Background
Plant laboratories and water-treatment service firms check boiler and cooling water by colour tests. Today a technician pipettes, waits and reads each test by hand. A maker of laboratory equipment wants to sell them, from its catalogue, a benchtop gantry pipetting workstation that does this unattended. It expects to sell 120 a year.

Goals
- One loading holds at least 30 samples and 60 reagents in 16 x 75 mm tubes, 30 reagent vials 29 mm across, and 100 disposable 1 mL tips in standard trays (127.76 x 85.48 mm, 9 mm pitch).
- It doses up to 1 mL at a stroke, in steps of 0.5 µL or finer. Tip and liquid weigh up to 10 g.
- It returns to a taught place within 0.1 mm, and crosses between any two places in under 2 s.
- At least 15 tests develop at 40 °C together. The warm places are ready within 15 minutes from 20 °C.
- It takes at least 60 readings per loading at the test methods' eight wavelengths, 420 to 880 nm, over a 10 mm path, up to absorbance 2.
- Where a reading place is emptied for reuse, at most 2% of a 1 mL fill stays behind.

Constraints
- It stands on a bench 900 mm deep, takes at most 1.2 m of its length, and has 1.15 m of free height when open for loading.
- Four people carry it at no more than 25 kg each, so 100 kg in all.
- 230 V mains, 350 W, to IEC 61010-1. Opening it stops all motion, and it stays open by itself.
- Spilt liquid must not reach mains parts.
- The maker has a general machine and sheet-metal shop and its own assembly. Castings, mouldings, extrusions, printed parts, springs, circuit boards and finishes come from outside suppliers.

**Design reasoning**

**What the brief fixes**

The labware sets the size. Three racks of 36 tubes, two tip trays, a waste bin, 51 wells and a row of reading cells need a nozzle reach of 611 x 331 mm. The payload is 10 g, so the loads come from the machine itself. They are about 15 N to push on or strip a tip, and the bridge's own inertia. I estimate the bridge at 8.7 kg, the carriage at 1.9 kg and the pipette slide at 0.8 kg.

**Decisions**

1. **The bridge moves and the deck stands still.** A moving deck, 437 mm deep with 331 mm of travel, sweeps 768 mm. That leaves 132 mm of the bench for cover, drive and mains lead, and it shakes open tubes. A bridge over a fixed deck fits a case 740 mm deep.

2. **The pipette's piston rides on the head.** A remote syringe pump would make the head lighter, but each metre of 2 mm tube to it adds 3.1 mL of air, which gives under the liquid's weight. Here a 6.5 mm piston displaces 33.2 µL per mm, so 1 mL takes 30 mm, and 5 mm are left for blow-out. A 2 mm lead and 200 steps a turn give 0.33 µL a step. The last 5 mm of downward travel push two sprung rods that strip the tip, which saves a motor.

3. **A second head reads from behind.** A flow cell would carry liquid from one test to the next. Instead, 68 open cells hang in the deck, and a photometer fork with an 18 mm gap straddles their 13 mm width from below. The same head carries a sprung needle that empties each cell. The notch in its mouth is 0.15 mm deep, so at most 0.15 x 7 x 10 = 10.5 µL stay. The price is two more axes and a space that both heads use. The controller lets one in only while the other is at least 80 mm away in x.

4. **Ball screws on the long axes.** On a 24-tooth 3 mm belt pulley, half the Y motor's holding torque gives 0.6 N m / 11.5 mm = 52 N. A 20 mm lead screw gives 0.6 x 2π / 0.020 x 0.9 = 170 N, about 160 N after the belts, and one encoder count moves the bridge 3.6 times less.

5. **Two Y screws, one motor.** With a screw on one side only, the head stands up to 693 mm from it, while the guide blocks are 78 mm apart. Each 0.01 mm of give at the blocks would become 0.09 mm at the head. Two belts therefore tie both screws to one NEMA 23 motor.

6. **One side is the datum.** The left rail lies against a milled edge and the left leg is dowelled. The right leg's screws have 0.6 mm of play each way and are tightened last, so the two rails do not fight.

7. **Beam: 40 x 80 mm aluminium extrusion, 784 mm long.** Taking only its 6 mm front face as a plate 80 mm high, 27 N at the middle bends it 27 x 784³ / (48 x 69,000 x 256,000) = 0.015 mm.

8. **A warm bank and a cold bank.** Eighteen cups stand in an aluminium block over a 100 W pad. The 33 vials stand in a separate ABS bank across a 1 mm air gap. The block weighs about 2.1 kg, so 2.1 x 900 x 20 / 100 = 380 s to 40 °C before losses.

9. **Wet and live parts are kept apart.** Electrics sit in the left bay behind an earthed wall, pumps in the right. A tray under the cells drains to a spout, and the pan has six 8 mm drains. The inlet and the supply terminals have covers of their own.

10. **A hood over front and top.** It bares front and top in one movement. The bin stands up to 45 mm behind the opening's right edge, so it is lifted and then moved left. Two 120 N gas struts act on a 39 mm lever when it is shut and 137 mm when open: 2 x 120 x 0.137 = 33 N m. The 7 kg hood needs about 14 N m there. Two switches, each with its own relay, cut the power of the axis motors, pumps, valve and fans when it opens.

**Force at each axis**

| Axis | Needed | Rated |
|---|---|---|
| Y | 11.4 kg x 2.5 m/s² = 29 N | 160 N |
| X | 2.7 kg x 2.5 m/s² = 7 N | 70 N |
| Z | 8 N weight + 15 N tip = 23 N | 85 N |
| Piston | 15 N tip, plus springs and seal, whose force is still to be measured | 40 N |
| Needle lift | 3 N on the cell's floor, plus its own weight | 40 N |

The rear head's long axis repeats the X drive, also at 500 mm/s.

**Making 120 a year**

- Case: steel sheet, laser-cut, bent, welded and coated. Rear panel and hatches are flat aluminium.
- Frames, deck, legs, carriages and slides: milled aluminium. Pockets and corners are drawn to cutter radii.
- Surround and hood frame: ABS routed from plate and bonded. Moulds this size do not suit 120 sets.
- Covers on the heads: sintered PA12, because they are hollow and shaped.
- Vial lids: the one moulding. At 33 per machine, 3,960 a year justify a small mould.
- Cylinder, piston and nozzle: stainless steel, turned; the piston is ground for its seal.
- Bought: rails, ball screws and supports, motors, drivers, struts, pumps, 24 V supply, cells, tips and tubes.

**Cables and hoses**

Energy chains of 15 x 10 mm inside follow Y, X and the rear head. The pipette's three leads hang in a loop behind its slide. Rinse and waste run in separate tubes.

**Assembly**

1. Pan, cross bars, lifting rails, rear axis, side frames, feet.
2. Banks, posts, drip tray, photometer, deck, cells, rear head.
3. Left Y rail against its edge, right rail clocked to it, screws, motor, then pulleys and belts together.
4. Bay walls with electrics and pumps.
5. Bridge onto the left dowels. Run it end to end, then tighten the right leg.
6. Pipette head, chains, cables and tubes.
7. Case, rear panel, hatches, hood and struts. Then teach the positions.

For service, each bay opens by a screwed hatch, and the supply comes out on its plate.

**Check against the brief**

| Target | Verdict |
|---|---|
| Loading | Met: 36 samples, 72 reagent tubes, 33 vials, 128 tips |
| 1 mL, 0.5 µL steps | Met: 35 mm stroke draws 1,161 µL; 0.33 µL a step. Dosing accuracy to be tested |
| 10 g payload | Met: 8 N weight + 15 N tip + 0.1 N payload = 23 N against 85 N |
| 0.1 mm repeatability | To be tested |
| Crossing under 2 s | Met by calculation for the crossing itself, by either head: 611 / 500 + 0.2 = 1.4 s. At 200 mm/s the rear head would miss it with 611 / 200 = 3.1 s, so it runs at 500 mm/s like X. Motor torque at that speed to be tested on both. Raising and lowering the pipette add up to 150 / 120 = 1.3 s each. A question for the buyer: do the 2 s include both lifts? With them both heads miss it: the pipette takes up to 4.0 s, and the rear head 1.4 + 2 x 58 / 30 = 5.3 s. Motors and screws for faster lifts would then have to be worked out |
| 15 tests at 40 °C in 15 min | 18 places, met; about 6.3 min before losses, to be tested |
| 60 readings, eight wavelengths | Met: 68 cells, 10 mm path, eight lamp chips from 420 to 880 nm. Absorbance 2 to be tested |
| 2% left behind | 1% by calculation, to be tested |
| Bench space | Met for the machine itself: 1,007 mm wide, 812 mm deep over handle and inlet when shut, 851 mm deep and 1,006 mm high when open. That leaves 900 - 851 = 49 mm behind it for mains plug and hoses, so an angled plug that fits must be chosen |
| 100 kg | To be tested: estimates run from 90 to 97 kg, so the margin may be thin. Weigh the first machine, and at each carrier's place on the two lifting rails too: 97 kg is 24.3 kg each only if the weight lies in the middle. If one carrier gets over 25 kg, parts at that corner must be lightened or moved |
| 230 V, 350 W | 230 V met. 350 W is the supply's output rating; the draw from the mains is to be tested. All loads lie behind one 10 A fuse, which is rated for 10 x 24 = 240 W; at a typical efficiency of 85% that is about 280 W from the mains |
| IEC 61010-1, spills | To be tested |
| Stops when opened, stays open | Stays open: met, 33 against 14 N m. Stopping: the relays cut all six axis motors, and also the pumps and valve in the right bay and the fans at the rear, because "all motion" would be missed if these ran on; run-out is to be tested. How warm the bays get with the hood open and the fans still has to be tested too |

**Trade-offs I accept**

- The leftmost tubes lie 0.5 mm inside the X range and the cells 1 mm inside the Y range, so the axes must be set up with care.
- The cells are open to room light. The controller must therefore pulse the lamp and subtract the dark reading.
- Z has no brake. Motor detent and nut drag hold the slide, which must be proved with power off. If it slips, it could come down on a hand under the open hood, so a spring must then carry the slide's weight. Its pull, about 8 N over 150 mm of travel, and its place in the head would have to be worked out.
- In the first 10 to 20 degrees of opening the hood's weight beats the struts, so it sinks shut against their damping. How hard it closes on fingers is still open; if it can hurt them, stronger struts are needed.

The model that follows has neither faster lifts nor a spring on Z. Its release waits for the buyer's answer on the lifts, and for the open tests, above all the proof that Z holds.

design.py (build123d, millimetres) builds the pieces and their assembly, and ends with product, the parts list, where each made piece names the folder of its shop programs. Its other words: bodies: what moves as one, the first standing still; joins: how the copies of a body hold; joints: a tree, each at 0 in the pose drawn; holds_by: the pair that keeps a setting, or hand, or load; stops: copies that meet at the end of a range; loops: pins that close a linkage; couples: gears, screws, belts and cables; followers: pushed along until they touch; springs: their two ends; cables: drawn only; order: each copy with the way it comes from, and how far; show: about six seconds of the product at work; pushed: stays until it is moved on; yearly: how many are made in a year; spec: the ratings, loads, sizes and flows of such a product; drives: what moves each axis; tools: tool points with their payload. Part 1 of 6:

FILE: design.py
"""IChem D3: benchtop gantry pipetting workstation and discrete water analyser.

Pieces are drawn about the datum of their unit: the case (bench level, middle of the front), the gantry,
a screw axis, a lift, or the hood as it lies shut. Standard parts and labware have their own origins.
"""

from dataclasses import dataclass, replace
from functools import cache
from math import cos, hypot, radians, sin, tan

from build123d import *


LEFT, RIGHT, FORE, AFT, DOWN, UP = (-1, 0, 0), (1, 0, 0), (0, -1, 0), (0, 1, 0), (0, 0, -1), (0, 0, 1)
SIDES = (-1, 1)
CUT = Mode.SUBTRACT
STANDING, HANGING = (Align.CENTER, Align.CENTER, Align.MIN), (Align.CENTER, Align.CENTER, Align.MAX)

# ISO metric threads: pitch, clearance hole, counterbore
PITCH = {2.5: 0.45, 3: 0.5, 4: 0.7, 5: 0.8, 6: 1, 8: 1.25, 12: 1.75}
CLEARANCE = {2.5: 2.9, 3: 3.4, 3.5: 3.9, 4: 4.5, 5: 5.5, 6: 6.6, 12: 13}
COUNTERBORE = {2.5: 5, 3: 6, 4: 8, 5: 10, 6: 11}
CAP, BUTTON, SUNK, GRUB, TAPPING, SUNK_TAPPING = "ISO4762", "ISO7380", "ISO10642", "ISO4026", "TAPPING", "WOOD"
DOWEL = "ISO2338"
FORMING = (TAPPING, SUNK_TAPPING)
SUNK_HEADS = {SUNK: 2.24, SUNK_TAPPING: 2}  # head diameter over d
PILOT_HOLE = 2.7  # for the 3.5 thread-forming screw in ABS
CLINCH = {3: (4.2, 6.3, 1.5), 4: (5.4, 7.9, 2)}  # hole, body, height
STANDOFF_HOLE, STANDOFF_H = 4.2, 8
LEAD_IN, BOND, SLIP = 0.4, 0.05, 0.02  # BOND: play for retaining compound; SLIP: of a dowel in the piece that comes off


def grid(us, vs):
    return [(u, v) for u in us for v in vs]


def row(middle, pitch, count):
    return [middle + pitch * (k - (count - 1) / 2) for k in range(count)]


def both(half):
    return (-half, half)


def facing(point, way):
    """The place at a point whose z axis looks along way."""
    return Plane(point, z_dir=way).location


@dataclass(frozen=True)
class Screws:
    """Like screws: each bears at one of the points, its head looks along way, and it passes grip before its thread.

    Of a dowel, the point is its free end, and grip is what stands out of its seat.
    """
    kind: str
    d: float
    length: float
    grip: float
    way: tuple
    points: list

    @property
    def name(self):
        return f"{self.kind} {'' if self.kind in (*FORMING, DOWEL) else 'M'}{self.d:g}x{self.length:g}"

    def at(self, depth=0):
        return [facing(Vector(p) - Vector(self.way) * depth, self.way) for p in self.points]

    def moved(self, place):
        turn = Location((0, 0, 0), place.orientation)
        return replace(self, way=tuple((turn * Pos(self.way)).position), points=[tuple((place * Pos(p)).position) for p in self.points])


# ---------------------------------------------------------------- case
WIDTH, DEPTH, BOTTOM, TOP = 1000, 740, 38, 550
LEAN, SHOULDER_R, CORNER_R = 5, 30, 36
SHEET, BEND_R = 1.5, 1.5
EDGE_BREAK = 0.3  # on the cut edges of the covers and the head's column, before they are coated
PAN_T, PAN_Z, PAN_FRONT, PAN_RIM = 2, 40, 8, 100
PAN_R = CORNER_R - SHEET
HEM_R, HEM_L, HEM_RELIEF = 0.75, 10, 1.5  # the front's lower edge is folded back on itself, with a relief at each end
CAP_LAP, CAP_T, CAP_GAP = 24, 8, 0.5  # how far a corner cap reaches into the pan, how thick it is there, and its gap to the pan's tail
FLOOR = PAN_Z + PAN_T
FLAT_X, FLAT_Y = WIDTH / 2 - CORNER_R, DEPTH - CORNER_R  # where the corner radii begin
RETURN_X, FLANGE_X, FLANGE_H = 440, 436, 24  # laps behind the rear panel
FRONT = Plane((0, 0, BOTTOM), x_dir=RIGHT, z_dir=(0, -cos(radians(LEAN)), sin(radians(LEAN))))  # x, up the slope, out
ROOF = Plane((0, 0, TOP))
SHOULDER_Z = TOP - SHOULDER_R
SHOULDER_V = (SHOULDER_Z + SHOULDER_R * sin(radians(LEAN)) - BOTTOM) / cos(radians(LEAN))
HATCH_YS, HATCH_ZS, HATCH_LAP = (60, 690), (102, 508), 18  # a service hatch in each side
VENT_YS, VENT_ZS, VENT = row(sum(HATCH_YS) / 2, 14, 24), (170, 320), (70, 5)
FAN_SIZE, FAN_T, FAN_HOLES, FAN_SPOTS = 80, 25, 71.5, grid(both(370), [380])
INLET_SPOT, INLET_CUT, INLET_HOLES = (-370, 130), (28, 48), 40  # IEC 60320 C14 module
INLET_BODY, INLET_L = (27.4, 47.4), 45
BOOT_INSIDE, BOOT_ZS, BOOT_WALL, BOOT_MOUTH = (25.6, 45.6), (-63, -25), 2, (11, -53.5)  # an insulating boot, stretched 5% over its body, covers its tabs
LAN_SPOT, LAN_D, LAN_PITCH = (-370, 230), 22, 1  # M22 Ethernet coupler
PORT_SPOTS, PORT_D = grid([370], (120, 160)), 6  # M6 bulkheads for wash water and waste
PANEL_Y = DEPTH + SHEET
LIGHT_X, LIGHT_V, LIGHT = 424.5, 55.5, (80, 5)
LIGHT_BACK, LIGHT_BOARD, LIGHT_PLUG = (104, 18, 7), (104, 18), -24.5
BOARD_T = 1.6
FOOT_D, FOOT_PAD, FOOT_X, FOOT_YS = 50, 4, 452, (34, 640)
BAR_W, BAR_T = 40, 15
SEAT = FLOOR + BAR_T
GRIP, GRIP_R, GRIP_X, GRIP_OFF, GRIP_END = (25, 15), 5, 426, 8, 10  # its screws: off the bars' middles, and from its ends
DRAIN_SPOTS, DRAIN_D = grid(both(230), row(350, 235, 3)), 8  # what is spilt leaves the pan

SIDE_SCREWS = {s: Screws(BUTTON, 4, 6, SHEET + PAN_T, (s, 0, 0), [(s * WIDTH / 2, y, 88) for y in row(360, 290, 3)]) for s in SIDES}
PAN_REAR_SCREWS = Screws(BUTTON, 4, 6, SHEET + PAN_T, AFT, [(x, PANEL_Y, PAN_Z + 15) for x in row(0, 330, 3)])
ROOF_REAR_SCREWS = Screws(BUTTON, 4, 6, 2 * SHEET, AFT, [(x, PANEL_Y, TOP - 15) for x in row(0, 330, 3)])
RETURN_SCREWS = {s: Screws(BUTTON, 4, 6, 2 * SHEET, AFT, [(s * 450, PANEL_Y, z) for z in (170, 430)]) for s in SIDES}
HATCH_ROWS = [(low + HATCH_LAP / 2, (low + high) / 2, high - HATCH_LAP / 2) for low, high in (HATCH_YS, HATCH_ZS)]
HATCH_SCREWS = {s: Screws(BUTTON, 4, 6, 2 * SHEET, (s, 0, 0), [(s * (WIDTH / 2 + SHEET), y, z) for k, (y, z) in enumerate(grid(*HATCH_ROWS)) if k != 4]) for s in SIDES}
FAN_SCREWS = Screws(BUTTON, 4, 35, SHEET + FAN_T, AFT, [(x + u, PANEL_Y, z + v) for x, z in FAN_SPOTS for u, v in grid(both(FAN_HOLES / 2), both(FAN_HOLES / 2))])
INLET_SCREWS = Screws(BUTTON, 3, 8, 3 + SHEET, AFT, [(INLET_SPOT[0] + u, PANEL_Y + 3, INLET_SPOT[1]) for u in both(INLET_HOLES / 2)])
GRIP_SCREWS = {s: Screws(SUNK, 6, 30, GRIP[1] + PAN_T, DOWN, [(s * GRIP_X, y + GRIP_OFF, PAN_Z - GRIP[1]) for y in FOOT_YS]) for s in SIDES}
CORNER_SCREWS = Screws(BUTTON, 4, 16, PAN_T + CAP_T, DOWN, [(*(-7, -17)[::s], -PAN_R) for s in SIDES])
CORNERS = [Pos(s * FLAT_X, FLAT_Y, PAN_Z + PAN_R) * Rot(Z=45 - 45 * s) for s in SIDES]
LIGHT_SCREWS = Screws(CAP, 2.5, 8, BOARD_T, DOWN, [(x, 0, -LIGHT_BACK[2] - BOARD_T) for x in both(47)])
LIGHT_AT = FRONT.location * Pos(LIGHT_X, LIGHT_V, -SHEET)

# ---------------------------------------------------------------- surround and hood (v runs up the front)
DOOR_W, DOOR_T, OPENING_W, OPENING_R, OPENING_Y = 690, 30, 616, 16, 391
REBATE_W, REBATE_T, REBATE_END, REBATE_R = 650, 4, 15, 18
SILL_H, STUB = 52, 20  # a bar's height under the opening; how far it runs on round the corner
STILE_X = (DOOR_W + OPENING_W) / 4
APRON_VS, APRON_R, SEAM, SEAM_R, HOOD_CORNER_R = (40.5, 82), 25, 1, 1.5, 5
FOAM_T, FOAM_PLAY = 5, 1  # the strip in the surround's rebate keeps light and dust out; the shut hood just touches it


@dataclass(frozen=True)
class Door:
    """A stepped frame that wraps front and top: its stand-off from the skin, its lower edge and its rear edge."""
    off: float
    foot: float
    back: float


SURROUND, HOOD = Door(0, APRON_VS[1] + SEAM, 455), Door(DOOR_T + 1, 111, 477)
HANDLE, HANDLE_R, HANDLE_BLEND, HANDLE_V = (120, 12, 15), 4, 3, 18
HINGE_Y, HINGE_Z, HINGE_XS, HOOD_OPEN = 470, 562, both(290), 68
HINGE_W, KNUCKLE_W, KNUCKLE_R, HINGE_PIN, LEAF_T = 40, 14, 8, 5, 3
HOOD_AT = Pos(0, HINGE_Y, HINGE_Z) * Rot(X=-HOOD_OPEN) * Pos(0, -HINGE_Y, -HINGE_Z)
DOWEL_D, DOWEL_L = 8, 40
# A stock 4/12 gas strut of 140 stroke is 348 open and 208 closed between its balls; the shut hood leaves it 213.
STRUT_X, STRUT_FOOT, STRUT_HEAD = 296.5, (122, 593), (335, 598)  # ball centres (y, z) with the hood shut
STRUT_END, STRUT_TUBE, STRUT_ROD_D, BALL_D, SOCKET_D = (7, 18), (12, 168), 4, 7, 10
STRUT_WALL, STRUT_BASE, STRUT_GUIDE, STRUT_PISTON = 1, 4, 14, (9.8, 8)  # the guide stops the piston, and so the open hood
EAR_REACH, EAR_T, EAR_PAD, EAR_HOLES = 27, 5, (40, 14), 26
REED_SPOTS, REED, MAGNET = grid(both(STILE_X), [140]), (6, 25), (8, 3)  # a hood switch in each stile
BUFFER_SPOTS = grid(both((DOOR_W + REBATE_W) / 4), [122])

OFF_FRONT = FRONT.location.inverse()
FRONT_IN, ROOF_IN = FRONT.offset(-SHEET).location, ROOF.offset(-SHEET).location
APRON_SCREWS = Screws(TAPPING, 3.5, 13, SHEET, DOWN, [(x, 61, 0) for x in row(0, 280, 3)]).moved(FRONT_IN)
SILL_SCREWS = Screws(TAPPING, 3.5, 13, SHEET, DOWN, [(x, 112, 0) for x in row(0, 210, 4)]).moved(FRONT_IN)
HEAD_SCREWS = Screws(TAPPING, 3.5, 13, SHEET, DOWN, [(x, 430, 0) for x in row(0, 210, 4)]).moved(ROOF_IN)
STILE_SCREWS = {s: Screws(TAPPING, 3.5, 13, SHEET, DOWN, [(s * STILE_X, v, 0) for v in (220, 430)]).moved(FRONT_IN) for s in SIDES}
STILE_TOP_SCREWS = {s: Screws(TAPPING, 3.5, 13, SHEET, DOWN, [(s * STILE_X, y, 0) for y in (170, 320)]).moved(ROOF_IN) for s in SIDES}
HANDLE_SCREWS = Screws(CAP, 4, 30, 22, DOWN, [(x, 0, -22) for x in both(48)])
HINGE_SCREWS = Screws(BUTTON, 4, 8, SHEET, DOWN, [(x, 3, TOP - HINGE_Z - SHEET) for x in both(13.5)])
LEAF_SCREWS = Screws(TAPPING, 3.5, 13, LEAF_T, DOWN, [(x, -3, TOP + HOOD.off - LEAF_T - HINGE_Z) for x in both(14)])
EAR_SCREWS = {door: Screws(SUNK_TAPPING, 3.5, 16, EAR_T, UP, [(x, y, EAR_T) for x in both(EAR_HOLES / 2)]) for door, y in ((SURROUND, -EAR_REACH), (HOOD, 0))}
HINGES = [Pos(x, HINGE_Y, HINGE_Z) for x in HINGE_XS]


def handle_at(door):
    return FRONT.location * Pos(0, door.foot + HANDLE_V, door.off + DOOR_T)


def ear_at(door, side):
    """A strut's ball on the wall of the opening: on an ear that reaches up from the surround, and on a plate in the hood."""
    spot = STRUT_FOOT if door == SURROUND else STRUT_HEAD
    return Plane((side * OPENING_W / 2, *spot), x_dir=(0, -side, 0), z_dir=(-side, 0, 0)).location


# ---------------------------------------------------------------- guides, motors and screws (catalogue sizes)
@dataclass(frozen=True)
class Guide:
    """A miniature profile rail and its block."""
    name: str
    rail: tuple  # width, height
    pitch: float
    seat: float  # height of the screw heads' seat
    block: tuple  # length, width, height over the rail's underside
    holes: tuple  # along, across, depth of their M3 thread
    grams: tuple  # a metre of rail, a block


RAIL_HOLE = 3.5  # through the rail, in all three sizes
MGN9 = Guide("MGN9C", (9, 6.5), 20, 3, (29, 20, 10), (10, 15, 3), (380, 16))
MGN12 = Guide("MGN12H", (12, 8), 25, 3.5, (45.4, 27, 13), (20, 20, 3.5), (650, 54))
MGN15 = Guide("MGN15C", (15, 10), 40, 5.5, (42, 32, 16), (20, 25, 4), (1060, 59))


@dataclass(frozen=True)
class Motor:
    """A NEMA stepper."""
    size: float
    length: float
    holes: float
    thread: float
    pilot: float
    shaft: tuple  # diameter, length
    encoder: float = 0

    def spots(self, u=0, v=0):
        return [(u + a, v + b) for a, b in grid(both(self.holes / 2), both(self.holes / 2))]


@dataclass(frozen=True)
class Nut:
    """A flanged anti-backlash lead nut."""
    bore: float
    lead: float
    body: tuple  # diameter, length
    flange: tuple  # length, width, thickness
    holes: float
    thread: float


TR8, TR5 = Nut(8, 8, (10, 15), (22, 12, 3.5), 16, 3), Nut(5, 2, (8, 8), (19, 10, 2.5), 13.5, 2.5)
NEMA23, NEMA17 = Motor(57, 56, 47.14, 4, 38.1, (8, 32), 20), Motor(42, 48, 31, 3, 22, (5, 24), 18)
SCREW_D, SCREW_LEAD, SCREW_H = 12, 20, 17  # ball screw 1220 on EK8 and EF8 supports
JOURNAL, TAIL, SCREW_END_D = (8, 30), (6, 11), 6
FIXED_L, FLOATING_L, SUPPORT_W, SUPPORT_HOLES, SUPPORT_FOOT, SUPPORT_SEAT = 23, 14, 52, 38, 26, 14
LOCK_NUT = (14, 6.5)  # RN8: across flats, length
NUT_D, NUT_L, NUT_FLANGE, NUT_PCD = 24, 30, (40, 30, 10), 32
NUT_SPOTS = [(a * NUT_PCD / 2 * cos(radians(30)), b * NUT_PCD / 2 * sin(radians(30))) for a, b in grid(SIDES, SIDES)]
NUT_SCREWS = Screws(CAP, 4, 20, NUT_FLANGE[2], LEFT, [(-NUT_FLANGE[2], y, z) for y, z in NUT_SPOTS])
BUMPER, COUPLING, SENSOR, SENSOR_HOLE = (20, 6), (20, 25), (23, 8, 8), 17
SENSOR_EYE, SENSOR_GAP, SENSOR_OFF = 4, 1, 13  # from its end to its coil; air to the steel that passes it; from the rail's middle
FLAG_W, FLAG_T, FLAG_REACH, FLAG_H = 9, 1, 13, 31
PULLEY_TEETH, PULLEY_D, BELT_W, BELT_T, HUB_L = 24, 22.2, 9, 1.3, 7  # HTD 3M
TRACK_W = BELT_W + 2
COUPLING_Z, COUPLING_SCREWS = 12, (5, 20)
CHAIN, CHAIN_INSIDE, CHAIN_END_L = (22, 15), (15, 10), 22  # energy chain, width and height
CHAIN_FLOOR = (CHAIN[1] - CHAIN_INSIDE[1]) / 2


def rail_screws(guide, length, screw_length):
    return Screws(CAP, 3, screw_length, guide.seat, UP, [(u, 0, guide.seat) for u in row(0, guide.pitch, int((length - 10) // guide.pitch) + 1)])


def block_screws(guide, middles, length):
    """Screws through a carriage into blocks that stand at these places along the rail."""
    grip = length - guide.holes[2] + 0.5
    spots = grid(both(guide.holes[0] / 2), both(guide.holes[1] / 2))
    return Screws(CAP, 3, length, grip, UP, [(m + u, v, guide.block[2] + grip) for m in middles for u, v in spots])


def support_screws(thread):
    spots = grid((-FIXED_L / 2, thread + FLOATING_L / 2), both(SUPPORT_HOLES / 2))
    return Screws(CAP, 6, 20, SUPPORT_SEAT, UP, [(u, v, SUPPORT_SEAT - SCREW_H) for u, v in spots])


SENSOR_SCREW = Screws(CAP, 3, 10, 5, UP, [(-SENSOR_HOLE, 0, 5)])
FLAG_SCREWS = Screws(BUTTON, 3, 6, FLAG_T, LEFT, [(-FLAG_T, 0, z) for z in (20, 27)])
CHAIN_SCREWS = Screws(SUNK, 3, 8, CHAIN_FLOOR, UP, [(u, 0, CHAIN_FLOOR) for u in both(5)])

# ---------------------------------------------------------------- gantry (symmetric about GANTRY), inside
GANTRY_X = 10
GANTRY = Pos(GANTRY_X, 0, 0)
BAY, FRAME_T, FRAME_YS, FRAME_TOP, STEP_Z, STEP_T = 350, 20, (24, 660), 290, 235, 5
FRAME_OUT = BAY + FRAME_T
ARCH_YS, ARCH_TOP, POCKET_T, POCKET_R = (398, 494), 110, 11, 10
LOOP_WAY, LOOP_WAY_R = (30, 130), 6.5  # width and top of the left frame's notch for the X2 chain
POCKETS = [((45, 372), (78, 124)), ((556, 625), (78, 124)), ((45, 330), (148, 218)), ((345, 600), (148, 218)), ((45, 195), (232, 274)), ((262, 618), (232, 274))]
DECK, DECK_T, DECK_YS, DECK_PLAY, SLOT_BAR_PLAY = 140, 8, (16, 453), 0.5, 0.1  # play at each frame
SLOT_BACK, SLOT_BAR_W, SLOT_BAR_Z = 488, 10, 116.5
LINER_Y, LINER_TOP, LINER_NOTCH, LINER_TAB_ZS = 540, 398, (39, 280), (160, 225)  # LINER_NOTCH: width and lower edge
Y_RAIL_X, Y_RAIL_L, Y_RAIL_Y = BAY + (FRAME_T + STEP_T) / 2, 470, 425
Y_THREAD, Y_END, Y_SHOULDER, Y_SCREW_Z = 388, 34, 632, 262
Y_MOTOR_Z, TIE_T, TIE_ZS, TENSION, WASHER_T = 160, 6, (115, 205), (0.5, 6), 1.6  # TENSION: the motor's play sideways and up
PULLEY_Y = FRAME_YS[1] + TIE_T + 1
BELT_SPAN = hypot(FRAME_OUT + SCREW_H, Y_SCREW_Z - Y_MOTOR_Z)
BRIDGE_Y, SHOE_L, SHOE_T, SHOE_IN, Y_BLOCKS = 397, 122, 10, 344, both(39)
TOE_HOLES, TOE_L, TOE_H = 140, 152, 12  # the legs' toes, whose screws go in from above
# The left rail is the datum: it lies against an edge of its frame, its blocks against the shoe's lip, and the leg is dowelled to that shoe.
# The beam's milled ends square the bridge to it. The right toe floats 0.6 each way, and so takes up the gauge.
DATUM_EDGE, SHOE_LIP, FLOATING_TOE_D = (3, 2.5, 6), 3, 6.2  # the edge: thickness, and how far over and under the rail's seat it reaches
SHOE_Z = FRAME_TOP + MGN15.block[2]
BEAM_HALF, BEAM_Y, BEAM_Z, BEAM, BEAM_WALL, BEAM_FACE = 392, 376, 465, (40, 80), 3, 8
LEG_T, LEG_BACK = 10, 456
COVER_Y, COVER_ZS, BAND_ZS, SLIT_ZS = 336, (410, 540), (485, 503), (526, 531.5)
TRAY_Z, TRAY_W, TRAY_HALF = 428, 36, 340
WAY_Y = BEAM_Y + BEAM[0] + TRAY_W / 2
X_RAIL_L, X_THREAD, X_END, SCREW_OFF = 720, 666, 14, 45
X_BLOCKS, CARRIAGE_L, CARRIAGE_H, NECK_W, NECK_H, NECK_HOLES = both(21.5), 86, 32, 16, 42, 29
BED_YS, X2_Y = (376, 514), 470
HEAD_X, PROBE_X = -176, 316
Y_RANGE, X_RANGE, X2_RANGE, Z_RANGE, Z2_RANGE, P_RANGE = (-130, 201), (-119, 492), (-611, 0), (-150, 0), (-58, 0), (-5, 35)

# A screw axis: x along the rail from its middle, z up from its seat; the screw lies at -y
X_AXIS = Plane((0, BEAM_Y, sum(BAND_ZS) / 2), x_dir=RIGHT, z_dir=FORE).location
X2_AXIS = Pos(0, X2_Y, SEAT)
SCREW_AT = Pos(-X_THREAD / 2, -SCREW_OFF, SCREW_H)
NUT_AT = Pos(-10, -SCREW_OFF, SCREW_H)  # on the carriage
MOTOR_AT = Plane((-BEAM_HALF - LEG_T, -SCREW_OFF, SCREW_H), x_dir=AFT, z_dir=RIGHT).location
X_FLAG_AT = Pos(-CARRIAGE_L / 2, -SENSOR_OFF, 0)  # on the carriage; at the end of the range its tip is over the sensor's coil
X_SENSOR_AT = X_FLAG_AT * Pos(X_RANGE[0] + HEAD_X - GANTRY_X - FLAG_REACH + SENSOR_EYE, 0, 0)
Y_RAILS = {s: Plane((s * Y_RAIL_X, Y_RAIL_Y, FRAME_TOP), x_dir=AFT, z_dir=UP).location for s in SIDES}
Y_SCREWS = {s: Plane((s * (FRAME_OUT + SCREW_H), Y_SHOULDER, Y_SCREW_Z), x_dir=FORE, z_dir=(s, 0, 0)).location for s in SIDES}
Y_NUTS = {s: Y_SCREWS[s] * Pos(Y_SHOULDER - BRIDGE_Y - NUT_L / 2, 0, 0) * Rot(X=90 + 90 * s) for s in SIDES}
Y_FLAG_AT = Plane((-FRAME_OUT, BRIDGE_Y - NUT_L / 2, Y_SCREW_Z - 32), x_dir=AFT, z_dir=LEFT).location
Y_SENSOR_AT = Y_FLAG_AT * Pos(Y_RANGE[0] - FLAG_REACH + SENSOR_EYE, 0, 0)
Y_MOTOR_AT = Plane((0, FRAME_YS[1], Y_MOTOR_Z), x_dir=LEFT, z_dir=AFT).location
PORTS = [(BEAM_Y + BEAM[0] / 2 + u, BEAM_Z + v) for u, v in grid(both(10.5), (-28, 34))]  # the extrusion's screw ports

FRAME_BOLTS = {s: Screws(CAP, 6, 30, PAN_T + BAR_T, DOWN, [(s * (BAY + FRAME_T / 2), y, PAN_Z) for y in (*FOOT_YS, BED_YS[0] + 10, BED_YS[1] - 10)]) for s in SIDES}
FRAME_DOWELS = {s: Screws(DOWEL, 8, 24, 9, UP, [(s * (BAY + FRAME_T / 2), y + 13, SEAT + 9) for y in FOOT_YS]) for s in SIDES}
SLOT_BAR_SCREWS = {s: Screws(CAP, 4, 30, FRAME_T, (s, 0, 0), [(s * FRAME_OUT, SLOT_BACK + SLOT_BAR_W / 2, z) for z in (121, 128.5)]) for s in SIDES}
LINER_SCREWS = {s: Screws(BUTTON, 4, 8, SHEET, (-s, 0, 0), [(s * (BAY - SHEET), LINER_Y + 17, z) for z in (172, 208)]) for s in SIDES}
TIE_SCREWS = {s: Screws(CAP, 5, 16, TIE_T, AFT, [(s * (BAY + FRAME_T / 2), FRAME_YS[1] + TIE_T, Y_MOTOR_Z + v) for v in both(30)]) for s in SIDES}
Y_MOTOR_SCREWS = Screws(CAP, 4, 12, TIE_T + WASHER_T, UP, [(u, v, TIE_T + WASHER_T) for u, v in NEMA23.spots()]).moved(Y_MOTOR_AT)
Y_RAIL_SCREWS = {s: rail_screws(MGN15, Y_RAIL_L, 10).moved(Y_RAILS[s]) for s in SIDES}
Y_SUPPORT_SCREWS = {s: support_screws(Y_THREAD).moved(Y_SCREWS[s]) for s in SIDES}
Y_BLOCK_SCREWS = {s: block_screws(MGN15, [BRIDGE_Y - Y_RAIL_Y + u for u in Y_BLOCKS], 10).moved(Y_RAILS[s]) for s in SIDES}
HOUSING_SCREWS = {s: Screws(CAP, 5, 20, SHOE_T, UP, [(s * (FRAME_OUT + 14), BRIDGE_Y + v, SHOE_Z + SHOE_T) for v in both(8)]) for s in SIDES}
LEG_SCREWS = {s: Screws(CAP, 5, 20, TOE_H, UP, [(s * (BEAM_HALF + LEG_T / 2), BRIDGE_Y + v, SHOE_Z + SHOE_T + TOE_H) for v in both(TOE_HOLES / 2)]) for s in SIDES}
LEG_DOWELS = Screws(DOWEL, 4, 16, 6, UP, [(-BEAM_HALF - LEG_T / 2, BRIDGE_Y + v, SHOE_Z + SHOE_T + 6) for v in both(47)])
BEAM_SCREWS = {s: Screws(CAP, 6, 25, LEG_T - 6, (s, 0, 0), [(s * (BEAM_HALF + LEG_T - 6), y, z) for y, z in PORTS]) for s in SIDES}
COVER_SCREWS = {s: Screws(BUTTON, 3, 8, SHEET, FORE, [(s * (BEAM_HALF + LEG_T / 2), COVER_Y, z) for z in (420, 515)]) for s in SIDES}
TRAY_SCREWS = Screws(BUTTON, 3, 5, SHEET, AFT, [(x, BEAM_Y + BEAM[0] + SHEET, TRAY_Z + 17) for x in row(0, 200, 4)])
X_RAIL_SCREWS = rail_screws(MGN15, X_RAIL_L, 10)
RAIL_PINS = Screws(DOWEL, 4, 8, 3, UP, [(u, -MGN15.rail[0] / 2 - 2, 3) for u in both(300)])  # the rail's edge is laid against them
X_SUPPORT_SCREWS = support_screws(X_THREAD).moved(SCREW_AT)
X_BLOCK_SCREWS = block_screws(MGN15, X_BLOCKS, 12)
X_MOTOR_SCREWS = Screws(CAP, 3, 10, 6.5, UP, [(u, v, 6.5) for u, v in NEMA17.spots()]).moved(MOTOR_AT)
END_PLATE_SCREWS = Screws(CAP, 5, 20, LEG_T, LEFT, [(-BEAM_HALF - LEG_T, -SCREW_OFF + v, -BAR_T / 2) for v in both(28)])
NECK_SCREWS = Screws(CAP, 4, 12, 5, UP, [(u, 0, NECK_H + 5) for u in both(NECK_HOLES)])
FORK_SCREWS = Screws(SUNK, 4, 16, 8, UP, [(u, 0, NECK_H + 8) for u in both(NECK_HOLES)])
NECK_DOWELS = Screws(DOWEL, 5, 16, 4, UP, [(u, 0, NECK_H + 4) for u in both(18)])


# ---------------------------------------------------------------- the two lifts
@dataclass(frozen=True)
class Lift:
    """A vertical screw slide. Datum: the middle of the column's back, level with the underside of the shelf."""
    width: float
    depth: float
    zs: tuple  # the column's ends
    guide: Guide
    rail_x: float
    rail_l: float
    motor: Motor
    nut: Nut
    screw: tuple  # x, y
    bearing: tuple  # bore, outside, width
    slide: tuple  # half width, thickness, height
    foot_z: float  # its top
    cap: tuple  # depth, lower edge, top, corner radius
    travel: float
    stop: tuple  # diameter and length of the pin in its foot

    @property
    def slide_ys(self):
        back = -WALL - self.guide.block[2]
        return back - self.slide[1], back

    @property
    def slide_z(self):
        return SLIDE_TOP - self.slide[2] / 2

    @property
    def dust_y(self):
        return self.slide_ys[0] - 2.5 - DUST_T

    @property
    def rail_at(self):
        return Plane((self.rail_x, -WALL, SLIDE_TOP - self.rail_l / 2), x_dir=UP, z_dir=FORE).location

    @property
    def block_u(self):
        return self.rail_l / 2 - self.slide[2] / 2

    @property
    def motor_at(self):
        return Pos(*self.screw, SHELF_T) * Rot(X=180)

    @property
    def nut_at(self):
        return Pos(*self.screw, SLIDE_TOP - self.slide[2]) * Rot(X=180)

    @property
    def sensor_at(self):
        return Plane((self.screw[0] - 13, sum(self.slide_ys) / 2, 0), x_dir=RIGHT, z_dir=DOWN).location

    @property
    def screws(self):
        half, dust = self.slide[0], both(self.slide[0] - 6.5)
        high, low = SLIDE_TOP + OVERTRAVEL, SLIDE_TOP - self.slide[2] - self.travel - OVERTRAVEL
        return {
            "top stop": Screws(DOWEL, 4, 14, -high, DOWN, [(half - 2.5, self.slide_ys[1] - 2.5, high)]),
            "foot stop": Screws(DOWEL, *self.stop, low - self.foot_z, UP, [(self.screw[0] - self.nut.flange[0] / 2 - 5, self.screw[1], low)]),
            "rail": rail_screws(self.guide, self.rail_l, 8).moved(self.rail_at),
            "block": block_screws(self.guide, [self.block_u], 8).moved(self.rail_at),
            "shelf": Screws(SUNK, 3, 12, WALL, AFT, [(x, 0, SHELF_T / 2) for x in both(half)]),
            "foot": Screws(SUNK, 3, 12, WALL, AFT, [(x, 0, self.foot_z - FOOT_H / 2) for x in both(half - 4)]),
            "motor": Screws(CAP, self.motor.thread, 6, 2.8, DOWN, [(x, y, SHELF_T - 2.8) for x, y in self.motor.spots(*self.screw)]),
            "nut": nut_screws(self.nut).moved(self.nut_at),
            "dust top": Screws(BUTTON, 3, 6, DUST_T, DOWN, [(x, self.dust_y - 7, -DUST_T) for x in dust]),
            "dust foot": Screws(BUTTON, 3, 6, DUST_T, DOWN, [(x, self.dust_y + 8, self.foot_z - FOOT_H - DUST_T) for x in dust]),
            "sensor": SENSOR_SCREW.moved(self.sensor_at),
            "target": Screws(SUNK, 4, 8, 2.5, UP, [(self.sensor_at.position.X - SENSOR_EYE, self.sensor_at.position.Y, -SENSOR[2] - SENSOR_GAP)]),  # a steel head for the sensor
            **{("fork", s): Screws(SUNK, 3, 10, TINE_T, (s, 0, 0), [(s * (half + TINE_T), self.slide_ys[0] + 5, self.slide_z + v) for v in both(self.slide[2] / 2 - 6)]) for s in SIDES},
            **{("cap", s): Screws(SUNK, 3, 10, SHELL, (s, 0, 0), [(s * self.width / 2, y, SHELF_T / 2) for y in (-54, 30 - self.cap[0])]) for s in SIDES},
        }


def nut_screws(nut):
    return Screws(CAP if nut == TR8 else BUTTON, nut.thread, 8, nut.flange[2], UP, [(x, 0, nut.flange[2]) for x in both(nut.holes / 2)])


WALL, CHEEK, SHELF_T, FOOT_H, SLIDE_TOP, DUST_T, DUST_FLANGE, TINE_T, SHELL = 5, 2, 6, 10, -10, 1, 12.5, 3.5, 2.5
OVERTRAVEL, RAIL_SHOULDER = 0.5, (3, 1.5)  # from the range's ends to the stop pins
SCREW_FLOAT = 2  # a lead screw's shoulder stands so far off the bearing that steadies it
Z_MOTOR, Z2_MOTOR, P_MOTOR = Motor(42, 40, 31, 3, 22, (8, 274)), Motor(28, 32, 23, 2.5, 22, (5, 142)), Motor(28, 32, 23, 2.5, 22, (5, 84))
MAIN = Lift(84, 22, (-281, 43), MGN12, -20, 250, Z_MOTOR, TR8, (3, -27), (5, 11, 5), (35.5, 16, 52), -270, (146, -2, 56, 18), -Z_RANGE[0], (6, 65))
REAR = Lift(62, 18, (-165, 10), MGN9, -12, 120, Z2_MOTOR, TR5, (8, -21), (3, 10, 4), (24.5, 12, 40), -138, (101, -4, 52, 14), -Z2_RANGE[0], (4, 35))
HEAD_Z, PROBE_Z = 484, 272
HEAD = Pos(HEAD_X, BEAM_Y - NECK_H, HEAD_Z)
PROBE = Pos(PROBE_X, SLOT_BACK - 2, PROBE_Z)
X_CARRIAGE = GANTRY * X_AXIS * Pos(HEAD_X - GANTRY_X, 0, 0)
X2_CARRIAGE = GANTRY * X2_AXIS * Pos(PROBE_X - GANTRY_X, 0, 0)
ARM = (24, 118)  # cable arm through the beam cover's slit
ARM_SCREWS = Screws(CAP, 2.5, 6, DUST_T, UP, [(x, -WALL / 2, MAIN.zs[1] + DUST_T) for x in both(8)])
HEAD_BOARD, HEAD_BOARD_HOLES, HEAD_BOARD_Y = (68, 70), (60, 62), -95
HEAD_PLUGS = {"z motor": (-16, 29), "trail": (2, 29), "z home": (28, 18), "piston motor": (28, 4), "piston home": (28, -10), "pressure": (28, -21)}
HEAD_WAY, BUSH = (29, -14), (8, 6.6)  # cable hole in the shelf; outside and bore of the bush in each such hole
HEAD_BOARD_SCREWS = Screws(CAP, 3, 12, BOARD_T + 5, UP, [(x, HEAD_BOARD_Y + y, SHELF_T + 5 + BOARD_T) for x, y in grid(both(HEAD_BOARD_HOLES[0] / 2), both(HEAD_BOARD_HOLES[1] / 2))])

# ---------------------------------------------------------------- pipette, about the main lift's datum
NOZZLE_Y, P_SCREW_Y, PLATE_YS, PLATE_HALF = -104, -72, (-45, -39), 32
BASE_ZS, BASE_HALF, BASE_NOSE = (-92, -84), 21, (17, 16)
P_RAIL_L, P_RAIL_Z, P_BLOCK_Z, SLIDER_ZS, SLIDER_HALF, SLIDER_WALL = 75, -45.5, -64, (-74, -55, -46), 16, 5.5
PISTON_D, PISTON_L = 6.5, 69  # 33.2 uL a mm: 1,000 uL in 30 mm, and 5 mm for the air gap and blow-out
CYLINDER_D, CYLINDER_L, CYLINDER_FLANGE, CYLINDER_BORE, GLAND = 12, 52, (16, 3), (PISTON_D + 0.2, 45.5), (PISTON_D + 2.5, 2.1)  # the 1.5 cord is squeezed 17%
SEAL_PLATE = (29, 14, 2)
PRESSURE_Z, PRESSURE_PORT, PRESSURE_BODY = -42, (3, 2.4), (10, 10, 6)  # the sensor that finds level, tip and clog, on the cylinder
NOZZLE_D, NOZZLE_BORE, NOZZLE_L, NOZZLE_SEAT = 5.5, 2, 58, 5.5
NOZZLE_NOSE, NOZZLE_CONE = (3, 2), (5.3, 6)  # diameter at its lower end, and how far up the nozzle it ends
TIP_SEAL, TIP_SEAL_GROOVE, TIP_SEAL_UP = (4, 1), 1.3, 7  # this O-ring alone holds and seals the tip: squeezed 22%, it takes about 15 N on and off
SLEEVE_D, SLEEVE_L, SLEEVE_SPIGOT, SLEEVE_MOUTH, YOKE = 8, 43.2, 7.5, (6.2, 6), (36, 12, 4)
ROD_D, ROD_X, ROD_GROOVE, CLIP_T = 4, 13, (3.2, 3), 0.7
CYLINDER_Z = BASE_ZS[1] - CYLINDER_L
ROD_L = SLIDER_ZS[1] - CYLINDER_Z
SPRING_D, SPRING_WIRE, SPRING_FREE = 6, 0.5, 32
SPRING_L = SLIDER_ZS[1] - ROD_GROOVE[1] - CLIP_T - BASE_ZS[1]
TIP_COLLAR, TIP_BODY, TIP_L, TIP_PLAY = (7.5, 15), 6.4, 94, 0.06  # it holds 1,260 uL under the nozzle
TIP_Z = CYLINDER_Z - YOKE[2] - SLEEVE_L - 0.8
NOSE, NOSE_R, NOSE_Y, BODY_R, BODY_Y, SHROUD_ZS, SHROUD_BACK = 40, 8, -144, 13, -108, (-141, -4.5), -23
SHROUD_ROOF, SLASH_DEPTH = 1.6, 1
SLASH_W, SLASH_RISE, SLASHES = 7.5, 4, [(-45, -8), (-55, -49), (-67, -61), (-79, -73), (-91, -85), (-135, -97)]
P_RAIL_AT = Plane((0, PLATE_YS[0], P_RAIL_Z), x_dir=UP, z_dir=FORE).location
P_MOTOR_AT = Pos(0, P_SCREW_Y, BASE_ZS[0])
P_NUT_AT = Pos(0, P_SCREW_Y, SLIDER_ZS[2])
P_SENSOR_AT = Plane((MGN9.block[1] / 2 + SENSOR_GAP, PLATE_YS[0], -72), x_dir=LEFT, z_dir=FORE).location  # it looks at the steel block
P_RAIL_SCREWS = rail_screws(MGN9, P_RAIL_L, 8).moved(P_RAIL_AT)
P_BLOCK_SCREWS = block_screws(MGN9, [P_BLOCK_Z - P_RAIL_Z], 8).moved(P_RAIL_AT)
# A pin in the frame meets a rebate in the slider's top, before the piston's screw hits the cover or the piston leaves its seal
P_STOP, P_STOP_X, SLIDER_REBATE = (4, 20), -13.5, (5, 4)  # the pin's diameter and length; the rebate's width and depth
P_STOP_OUT, P_STOP_Z = P_STOP[1] - (PLATE_YS[1] - PLATE_YS[0]), SLIDER_ZS[2] - SLIDER_REBATE[1] + P_RANGE[1] + OVERTRAVEL + P_STOP[0] / 2
P_STOP_PIN = Screws(DOWEL, *P_STOP, P_STOP_OUT, FORE, [(P_STOP_X, PLATE_YS[0] - P_STOP_OUT, P_STOP_Z)])
BASE_SCREWS = Screws(SUNK, 3, 12, PLATE_YS[1] - PLATE_YS[0], AFT, [(x, PLATE_YS[1], sum(BASE_ZS) / 2) for x in both(17)])
P_MOTOR_SCREWS = Screws(CAP, 2.5, 8, 5, UP, [(x, y, BASE_ZS[0] + 5) for x, y in P_MOTOR.spots(0, P_SCREW_Y)])
P_NUT_SCREWS = nut_screws(TR5).moved(P_NUT_AT)
SEAL_SCREWS = Screws(CAP, 2.5, 8, SEAL_PLATE[2], UP, [(0, NOZZLE_Y + v, BASE_ZS[1] + SEAL_PLATE[2]) for v in both(11)])
# The piston floats sideways: a shoulder screw in a wide hole, and a wave washer that draws it up against the slider
SHOULDER_D, PISTON_FLOAT, WAVE_WASHER = 4, 0.5, (8, 4.2, 1)
PISTON_SCREW = Screws(CAP, 3, 15, SLIDER_ZS[2] - SLIDER_ZS[1] + WAVE_WASHER[2], UP, [(0, NOZZLE_Y, SLIDER_ZS[2] + WAVE_WASHER[2])])
SHROUD_HALF = MAIN.slide[0] + TINE_T + SHELL
SHROUD_SCREWS = {s: Screws(SUNK, 3, 10, SHELL, (s, 0, 0), [(s * SHROUD_HALF, sum(PLATE_YS) / 2, MAIN.slide_z + v) for v in both(12)]) for s in SIDES}

CUVETTE_Y = 430
NEEDLE_Y = CUVETTE_Y - PROBE.position.Y
PROBE_ARM, PROBE_ARM_R = (-82, -32), 12  # its front, its underside
NEEDLE_HUB, NEEDLE = (6, 28), (2, 46)
NEEDLE_JACKET, NEEDLE_STEM, NEEDLE_BARB, BARB_XS = (3, 20), (7, 25), 5, both(1.9)  # rinse water comes down the jacket, waste goes up the core
# The needle is sprung. It lands on a cell's floor 2 before Z2's end, presses on it with 3 N, and draws through the cross notch in its mouth:
# 0.15 x 7 x 10 = 10 uL stay at most, 1% of a fill
NEEDLE_COLLAR, NEEDLE_GIVE, NEEDLE_NOTCH, NEEDLE_PLAY = (11, 3), 3, (0.6, 0.15), 0.25
NEEDLE_BOSS = (16, SLIDE_TOP - PROBE_ARM[1])
NEEDLE_SPRING_D, NEEDLE_SPRING_WIRE, NEEDLE_SPRING_FREE, NEEDLE_SPRING_L = 8.8, 0.6, 13, 9
NEEDLE_CLIP = (6, 12, CLIP_T)  # DIN 6799: groove, outside, thickness
NEEDLE_AT = Pos(0, NEEDLE_Y, PROBE_ARM[1])
FORK_T, FORK_W, FORK_GAP, FORK_CHEEK, FORK_H, BEAM_OF_LIGHT = 8, 24, 18, 12, 22, 11
LAMP_CAN, LAMP_TAB, PHOTODIODE = (8.2, 6.5), 0.8, (3, 5.3)  # TO-5 and T-1 cases; the lamp's tab marks pin 10 and points right
RISER, WAY_X, WAY_Y_IN, WAY_ZS = (22, 12, 12), 14, -11, (-159.5, -14)  # the cables run up inside the column
AMP_BOARD, AMP_HOLES, AMP_Z = (64, 30), 16, 7
AMP_PLUGS = {"main": (22, -10), "lamp": (0, BEAM_OF_LIGHT - AMP_Z), "photodiode": (-16, -10)}
AMP_AT = Plane((0, NEEDLE_Y - FORK_GAP / 2 - FORK_CHEEK - 3, REAR.zs[0] + AMP_Z), x_dir=RIGHT, z_dir=FORE).location
RISER_SCREWS = Screws(SUNK, 3, 12, WALL, AFT, [(x, 0, REAR.zs[0] + RISER[2] / 2) for x in both(6)])
AMP_SCREWS = Screws(CAP, 2.5, 10, BOARD_T + 3, UP, [(u, -AMP_Z - FORK_T / 2, BOARD_T) for u in both(AMP_HOLES / 2)]).moved(AMP_AT)

# ---------------------------------------------------------------- stations on the deck
RACK_XS, RACK_Y, RACK, RACK_H, RACK_INSIDE, RACK_RECESS = row(-110, 132, 3), 156.5, 130, 14, 126, 5
RACK_BODY, RACK_PLAY, RACK_CHAMFER = 124.5, 0.75, 3  # under the deck
RACK_KEY, RACK_GRIP = (42, 5), (120, 1.8)  # place and radius of a rib behind; radius and depth of the finger holds under the rim
TUBE_D, TUBE_L, TUBE_PITCH, TUBE_TOP, TUBE_CAP = 16, 75, 21, 167, (17.6, 12)
TUBE_SPOTS = grid(row(0, TUBE_PITCH, 6), row(0, TUBE_PITCH, 6))
TRAY_XS, TRAY_Y, TRAY = (136.5, 234.5), 158.5, (85.48, 127.76, 3)  # ANSI/SLAS 1-2004 footprint
NEST, NEST_BODY, NEST_WINDOW, NEST_RECESS = (90, 132, 8.5), (84, 120), (76, 112), 1.5
TRAY_HOLES = grid(row(0, 9, 8), row(0, 9, 12))
TIP_SPOTS = grid(row(0, 9, 8), row(0, 9, 12)[:8])
TRAY_SEAT = DECK + NEST[2] - NEST_RECESS
BIN_AT, BIN, BIN_T = (318, 152.5), (70, 121, 119), 1
BANK_AT, BANK, BANK_TOP, BANK_WINDOW = (15, 309.5), (668, 119, 43), 131, (641, 115)
WELL_D, WELL_DEPTH, WELL_PITCH, CUP_COLUMNS = 29.5, 36, 37.5, 6
WELL_XS, WELL_YS = row(0, WELL_PITCH, 17), row(0, WELL_PITCH, 3)
WELL_SPOTS = grid(WELL_XS, WELL_YS)
PIN_HOLE, PIN_HOLE_RS, PIN_HOLE_ANGLE = (3, 3), (17.5, 22), -30  # two small blind holes beside each well
BANK_GAP = 1  # air between the warm bank of the cups and the unheated one of the vials
BANK_SPLIT = WELL_XS[CUP_COLUMNS] - WELL_PITCH / 2
BANKS = {"Reaction": ((-BANK[0] / 2, BANK_SPLIT - BANK_GAP / 2), WELL_XS[:CUP_COLUMNS]), "Reagent": ((BANK_SPLIT + BANK_GAP / 2, BANK[0] / 2), WELL_XS[CUP_COLUMNS:])}
CUP_D, CUP_H, VIAL_H, CUP_WALL = 29, 66, 41, 1.2
LID_D, LID_T, FIN_T, FIN_H = 32, 2, 2, 7
# The lid's soft plug grips with about 7 N, and a full vial weighs 0.3: pulled straight, the fin lifts the vial out of its well;
# tipped over, it peels the lid off while the well holds the vial
LID_PLUG, LID_WALL, LID_BEAD, LID_NECK = 6, 1.2, 0.2, 0.3  # the bead stands over the vial's bore, the neck under it
POST_D, POST_H = 16, BANK_TOP - BANK[2] - FLOOR

HEATER, HEATER_X = (220, 55, 1.5), sum(WELL_XS[:CUP_COLUMNS]) / CUP_COLUMNS
BANK_SCREWS = {name: Screws(SUNK, 4, 16, BANK[2] - WELL_DEPTH, UP, [(x, y, -WELL_DEPTH) for x, y in grid((xs[0], xs[-1]), WELL_YS[::2])]) for name, (_, xs) in BANKS.items()}
POST_SCREWS = Screws(BUTTON, 4, 12, PAN_T, DOWN, [(x, y, PAN_Z - BANK_TOP) for s in BANK_SCREWS.values() for x, y, _ in s.points])
BANK_PLACE = Pos(*BANK_AT, BANK_TOP)
CELL_PITCH, CELLS, CELL, STRIP_X = 8.75, 17, (7, 10, 30), 5.5
STRIP = (CELL_PITCH * CELLS, 13, 31.5)
STRIP_LUG_D, STRIP_TAB = 9, (20, 1.5, 7)  # a lug that locates it in the deck, and a tab to lift it by
STRIP_FLANGE, END_BLOCK, WASH_D = (22, 1.5), (28, 22, 5), 8
STRIP_XS = row(STRIP_X, STRIP[0], 4)
END_BLOCK_XS = [STRIP_X + s * (2 * STRIP[0] + END_BLOCK[0] / 2 + 0.3) for s in SIDES]
WELL_BODY, DRAIN_BARB, DRAIN_THREAD_L = 19.6, (3, 3, 5), 6  # length under the deck; the barb's thread, hexagon and nipple
DRAIN_AT = facing((WELL_BODY / 2, 0, 2 - CELL[2]), RIGHT)  # on the wash well

# The deck drops onto hexagon posts, and a tray under the cuvettes keeps drips off the ball screw
POST_FLATS, POST_STUD, POST_THREAD = 8, 8, 10
DECK_POST_SPOTS = [*grid((-285, 95, 345), FOOT_YS[:1]), *grid((-285, 345), [BED_YS[0] + 7])]
DRIP_HALF, DRIP_YS, DRIP_Z, DRIP_T, DRIP_DEPTH, DRIP_RIM, DRIP_LAND = 345, (389, 458), SEAT + 35, 5, 3, 2, 15
DRIP_POST_SPOTS = grid(row(GANTRY_X, 250, 3), [DRIP_YS[0] + 7])
SPOUT_SPOT, SPOUT_D, SPOUT_WALL, SPOUT_END = (135, 397), 8, 1, 28  # it takes a hose to the waste can
SPOUT_L = DRIP_Z + DRIP_T - DRIP_DEPTH - SPOUT_END
DECK_SCREWS = Screws(SUNK, 5, 16, DECK_T, UP, [(x, y, DECK) for x, y in DECK_POST_SPOTS])
DRIP_SCREWS = Screws(SUNK, 5, 12, DRIP_T, UP, [(x, y, DRIP_Z + DRIP_T) for x, y in DRIP_POST_SPOTS])
BED_STUDS = Screws(GRUB, 5, POST_STUD, 0, UP, [(x, y, SEAT) for x, y in (*DECK_POST_SPOTS, *DRIP_POST_SPOTS) if y > BED_YS[0]])

# ---------------------------------------------------------------- side bays; a wall's datum is its outer face (y, z, out)
BAY_X, BAY_T, BAY_YS, BAY_TOP, BAY_FLANGE = 427, 2, (20, 654), 390, 22
BAY_GAP, BAY_VENT, BAY_VENT_SPOTS = 4, (96, 3), grid(row(-712, 7, 5), [298])  # the left wall and its lid come this near the case all round
WALLS = {s: Plane((s * BAY_X, 0, 0), x_dir=(0, s, 0), z_dir=(s, 0, 0)).location for s in SIDES}
BAY_SCREWS = {s: Screws(CAP, 4, 12, BAY_T, UP, [(s * (BAY_X - BAY_FLANGE / 2), y, SEAT + BAY_T) for y in FOOT_YS]) for s in SIDES}
# Three hexagon stays hold each wall to its frame, the left one 7 clear of the bridge
STAY_SPOTS = [(150, 282), (337.5, 205), (615, 212)]
STAY_L = {s: BAY_X - BAY_T - FRAME_OUT - s * GANTRY_X for s in SIDES}
STAY_STUDS = {s: Screws(GRUB, 5, POST_STUD, 0, (s, 0, 0), [(s * FRAME_OUT, y, z) for y, z in STAY_SPOTS]) for s in SIDES}
STAY_SCREWS = {s: Screws(BUTTON, 5, 10, BAY_T, (s, 0, 0), [(s * BAY_X, y, z) for y, z in STAY_SPOTS]) for s in SIDES}
SUPPLY, SUPPLY_AT = (215, 115, 30), Pos(-525, 300, BAY_T)  # on a plate that is unscrewed through the hatch
TERMINAL_L, TERMINAL_H, TERMINAL_VS = 16, 23, {"L": -40, "N": -30, "PE": -20, "0 V": 15, "24 V": 35}
GUARD_US, GUARD_WALL, GUARD_PLAY, GUARD_SLOT, PLATE_HALF_H = (-SUPPLY[0] / 2 - 20, 22 - SUPPLY[0] / 2), 2, 0.5, 3.6, 72  # the cover over its terminals
DRIVER, DRIVERS = (118, 75.5, 34), [Pos(-y, 130, 0) for y in (140, 280, 560)]
LAN_BOX, LAN_BOX_AT = (30, 30, 16), Pos(-375, 352, 0)
MAIN_BOARD, MAIN_BOARD_AT, BOARD_RESTS = (170, 120), Pos(-250, 295, STANDOFF_H), grid(row(12, 28, 3), both(43))
EARTH_SPOT = (-678, 300)
# The inlet lies under a screwed cover; from there a sheathed cable passes through an M12 gland, which clamps it, into the bay
INLET_COVER, INLET_COVER_EAR = ((BAY_T - BAY_X, -344), (675, DEPTH - 1), row(INLET_SPOT[1], 64, 2)), 12  # its inside
SHEATH_D, MAINS_GLAND, MAINS_GLAND_AT = 6.5, (12, 1.5, 8), Pos(-PANEL_Y - BOOT_MOUTH[1], INLET_SPOT[1], 0)  # the gland's thread: size, pitch, length
PUMPS, PUMP_HOLES, VALVE_AT = [Pos(y, 150, 0) for y in (300, 380)], 48.5, Pos(560, 150, 0)
GROMMETS, GROMMET_D = {-1: [(-470, 205), (-695, 227), (-700, 368)], 1: [(545, 100)]}, 20  # Y chain, Ethernet, fans; tubes
MAIN_PLUGS = {
    **{name: (u, -52) for name, u in (("light", 68), ("y home", 56), ("x2 home", 44), ("pump 1", 32), ("pump 2", 22), ("valve", 12),
                                      ("photometer", -6), ("z2 motor", -26), ("z2 home", -40), ("heater", -60))},
    **{name: (u, 52) for name, u in (("x driver", 66), ("x2 driver", 51), ("y driver", 36), ("x home", 22), ("head", 5), ("fan 1", -11), ("fan 2", -21))},
    "lan": (-44, 44), "supply": (-76, 30), "drives": (-76, -18), "left hood": (78, -30), "right hood": (78, -18),
}
SUPPLY_SCREWS = Screws(BUTTON, 4, 6, BAY_T, DOWN, [(u, v, -BAY_T) for u, v in grid(both(75), both(25))])
PLATE_SCREWS = Screws(BUTTON, 3, 8, 2 * BAY_T, UP, [(70, v, 0) for v in both(PLATE_HALF_H - 6)])
GUARD_SCREWS = Screws(BUTTON, 3, 10, GUARD_WALL + 2 * BAY_T, UP, [(-SUPPLY[0] / 2, v, GUARD_WALL) for v in both(PLATE_HALF_H - 6)])
DRIVER_SCREWS = Screws(BUTTON, 3, 8, 3 + BAY_T, UP, [(u, 0, 3) for u in both(55.5)])
LAN_BOX_SCREWS = replace(DRIVER_SCREWS, points=[(u, 0, 3) for u in both(19)])
MAIN_BOARD_SCREWS = Screws(CAP, 3, 6, BOARD_T, UP, [(u, v, BOARD_T) for u, v in grid(both(MAIN_BOARD[0] / 2 - 5), both(MAIN_BOARD[1] / 2 - 5))])
PUMP_SCREWS = Screws(BUTTON, 3, 8, 3 + BAY_T, UP, [(0, v, 3) for v in both(PUMP_HOLES / 2)])
VALVE_SCREWS = replace(PUMP_SCREWS, points=[(s * 17, s * 13, 3) for s in SIDES])
INLET_COVER_SCREWS = Screws(BUTTON, 3, 8, GUARD_WALL + BAY_T, RIGHT, [
    (INLET_COVER[0][0] + GUARD_WALL, sum(INLET_COVER[1]) / 2, z + s * (GUARD_WALL + INLET_COVER_EAR / 2)) for s, z in zip(SIDES, INLET_COVER[2])])
# The incoming earth has a screw to itself. A first nut draws it tight, with a toothed washer biting into each face of the wall;
# the lug lies on that nut, under a toothed washer and a nut of its own.
LUG_T, LOCK_WASHER_T, EARTH_NUT_T = 1, 0.5, 3.2
EARTH_SCREW = Screws(CAP, 4, 12, LOCK_WASHER_T + BAY_T, DOWN, [(*EARTH_SPOT, -BAY_T - LOCK_WASHER_T)])
EARTH_AT, EARTH_LUG_Z = WALLS[-1] * Pos(*EARTH_SPOT), LOCK_WASHER_T + EARTH_NUT_T
# Every other earth lead has a flush stud at each end, except at the supply's terminal, standing on a bare spot: toothed washer, one lug, nut
STUD_D, STUD_L, CASE_STUD_Y = 4, 8, 690
STUDS = [
    ("Base pan", facing((-444, 670, FLOOR), UP), PAN_T),
    ("Rear panel", facing((-400, DEPTH, 195), FORE), SHEET),
    *((f"{name} panel", facing((s * (WIDTH / 2 - SHEET), CASE_STUD_Y, 180), (-s, 0, 0)), SHEET) for s, name in zip(SIDES, ("Left", "Right"))),
    *((("Hatch", k), facing((s * WIDTH / 2, 600, 220), (-s, 0, 0)), SHEET) for k, s in enumerate(SIDES, 1)),
    *(("Electrics wall", facing((-BAY_X, 640, z), LEFT), BAY_T) for z in row(165, 22, 5)),
]

# ---------------------------------------------------------------- energy chains
# Each has its fixed end at half travel; an end's datum is the middle of its underside, and the links leave it toward +x.
# The X2 chain has 22 links of 20, one of them spare. With the head on its bumper the loop reaches x = -357, inside the left frame's notch.
Y_CHAIN_X, Y_SHELF_Z, Y_SHELF_YS, Y_SHELF_FLANGE = 20 - BAY_X, 240, (245, 447), 22
X2_CHAIN_X, X2_CHAIN_Y = PROBE_X + 6, BED_YS[1] + 15
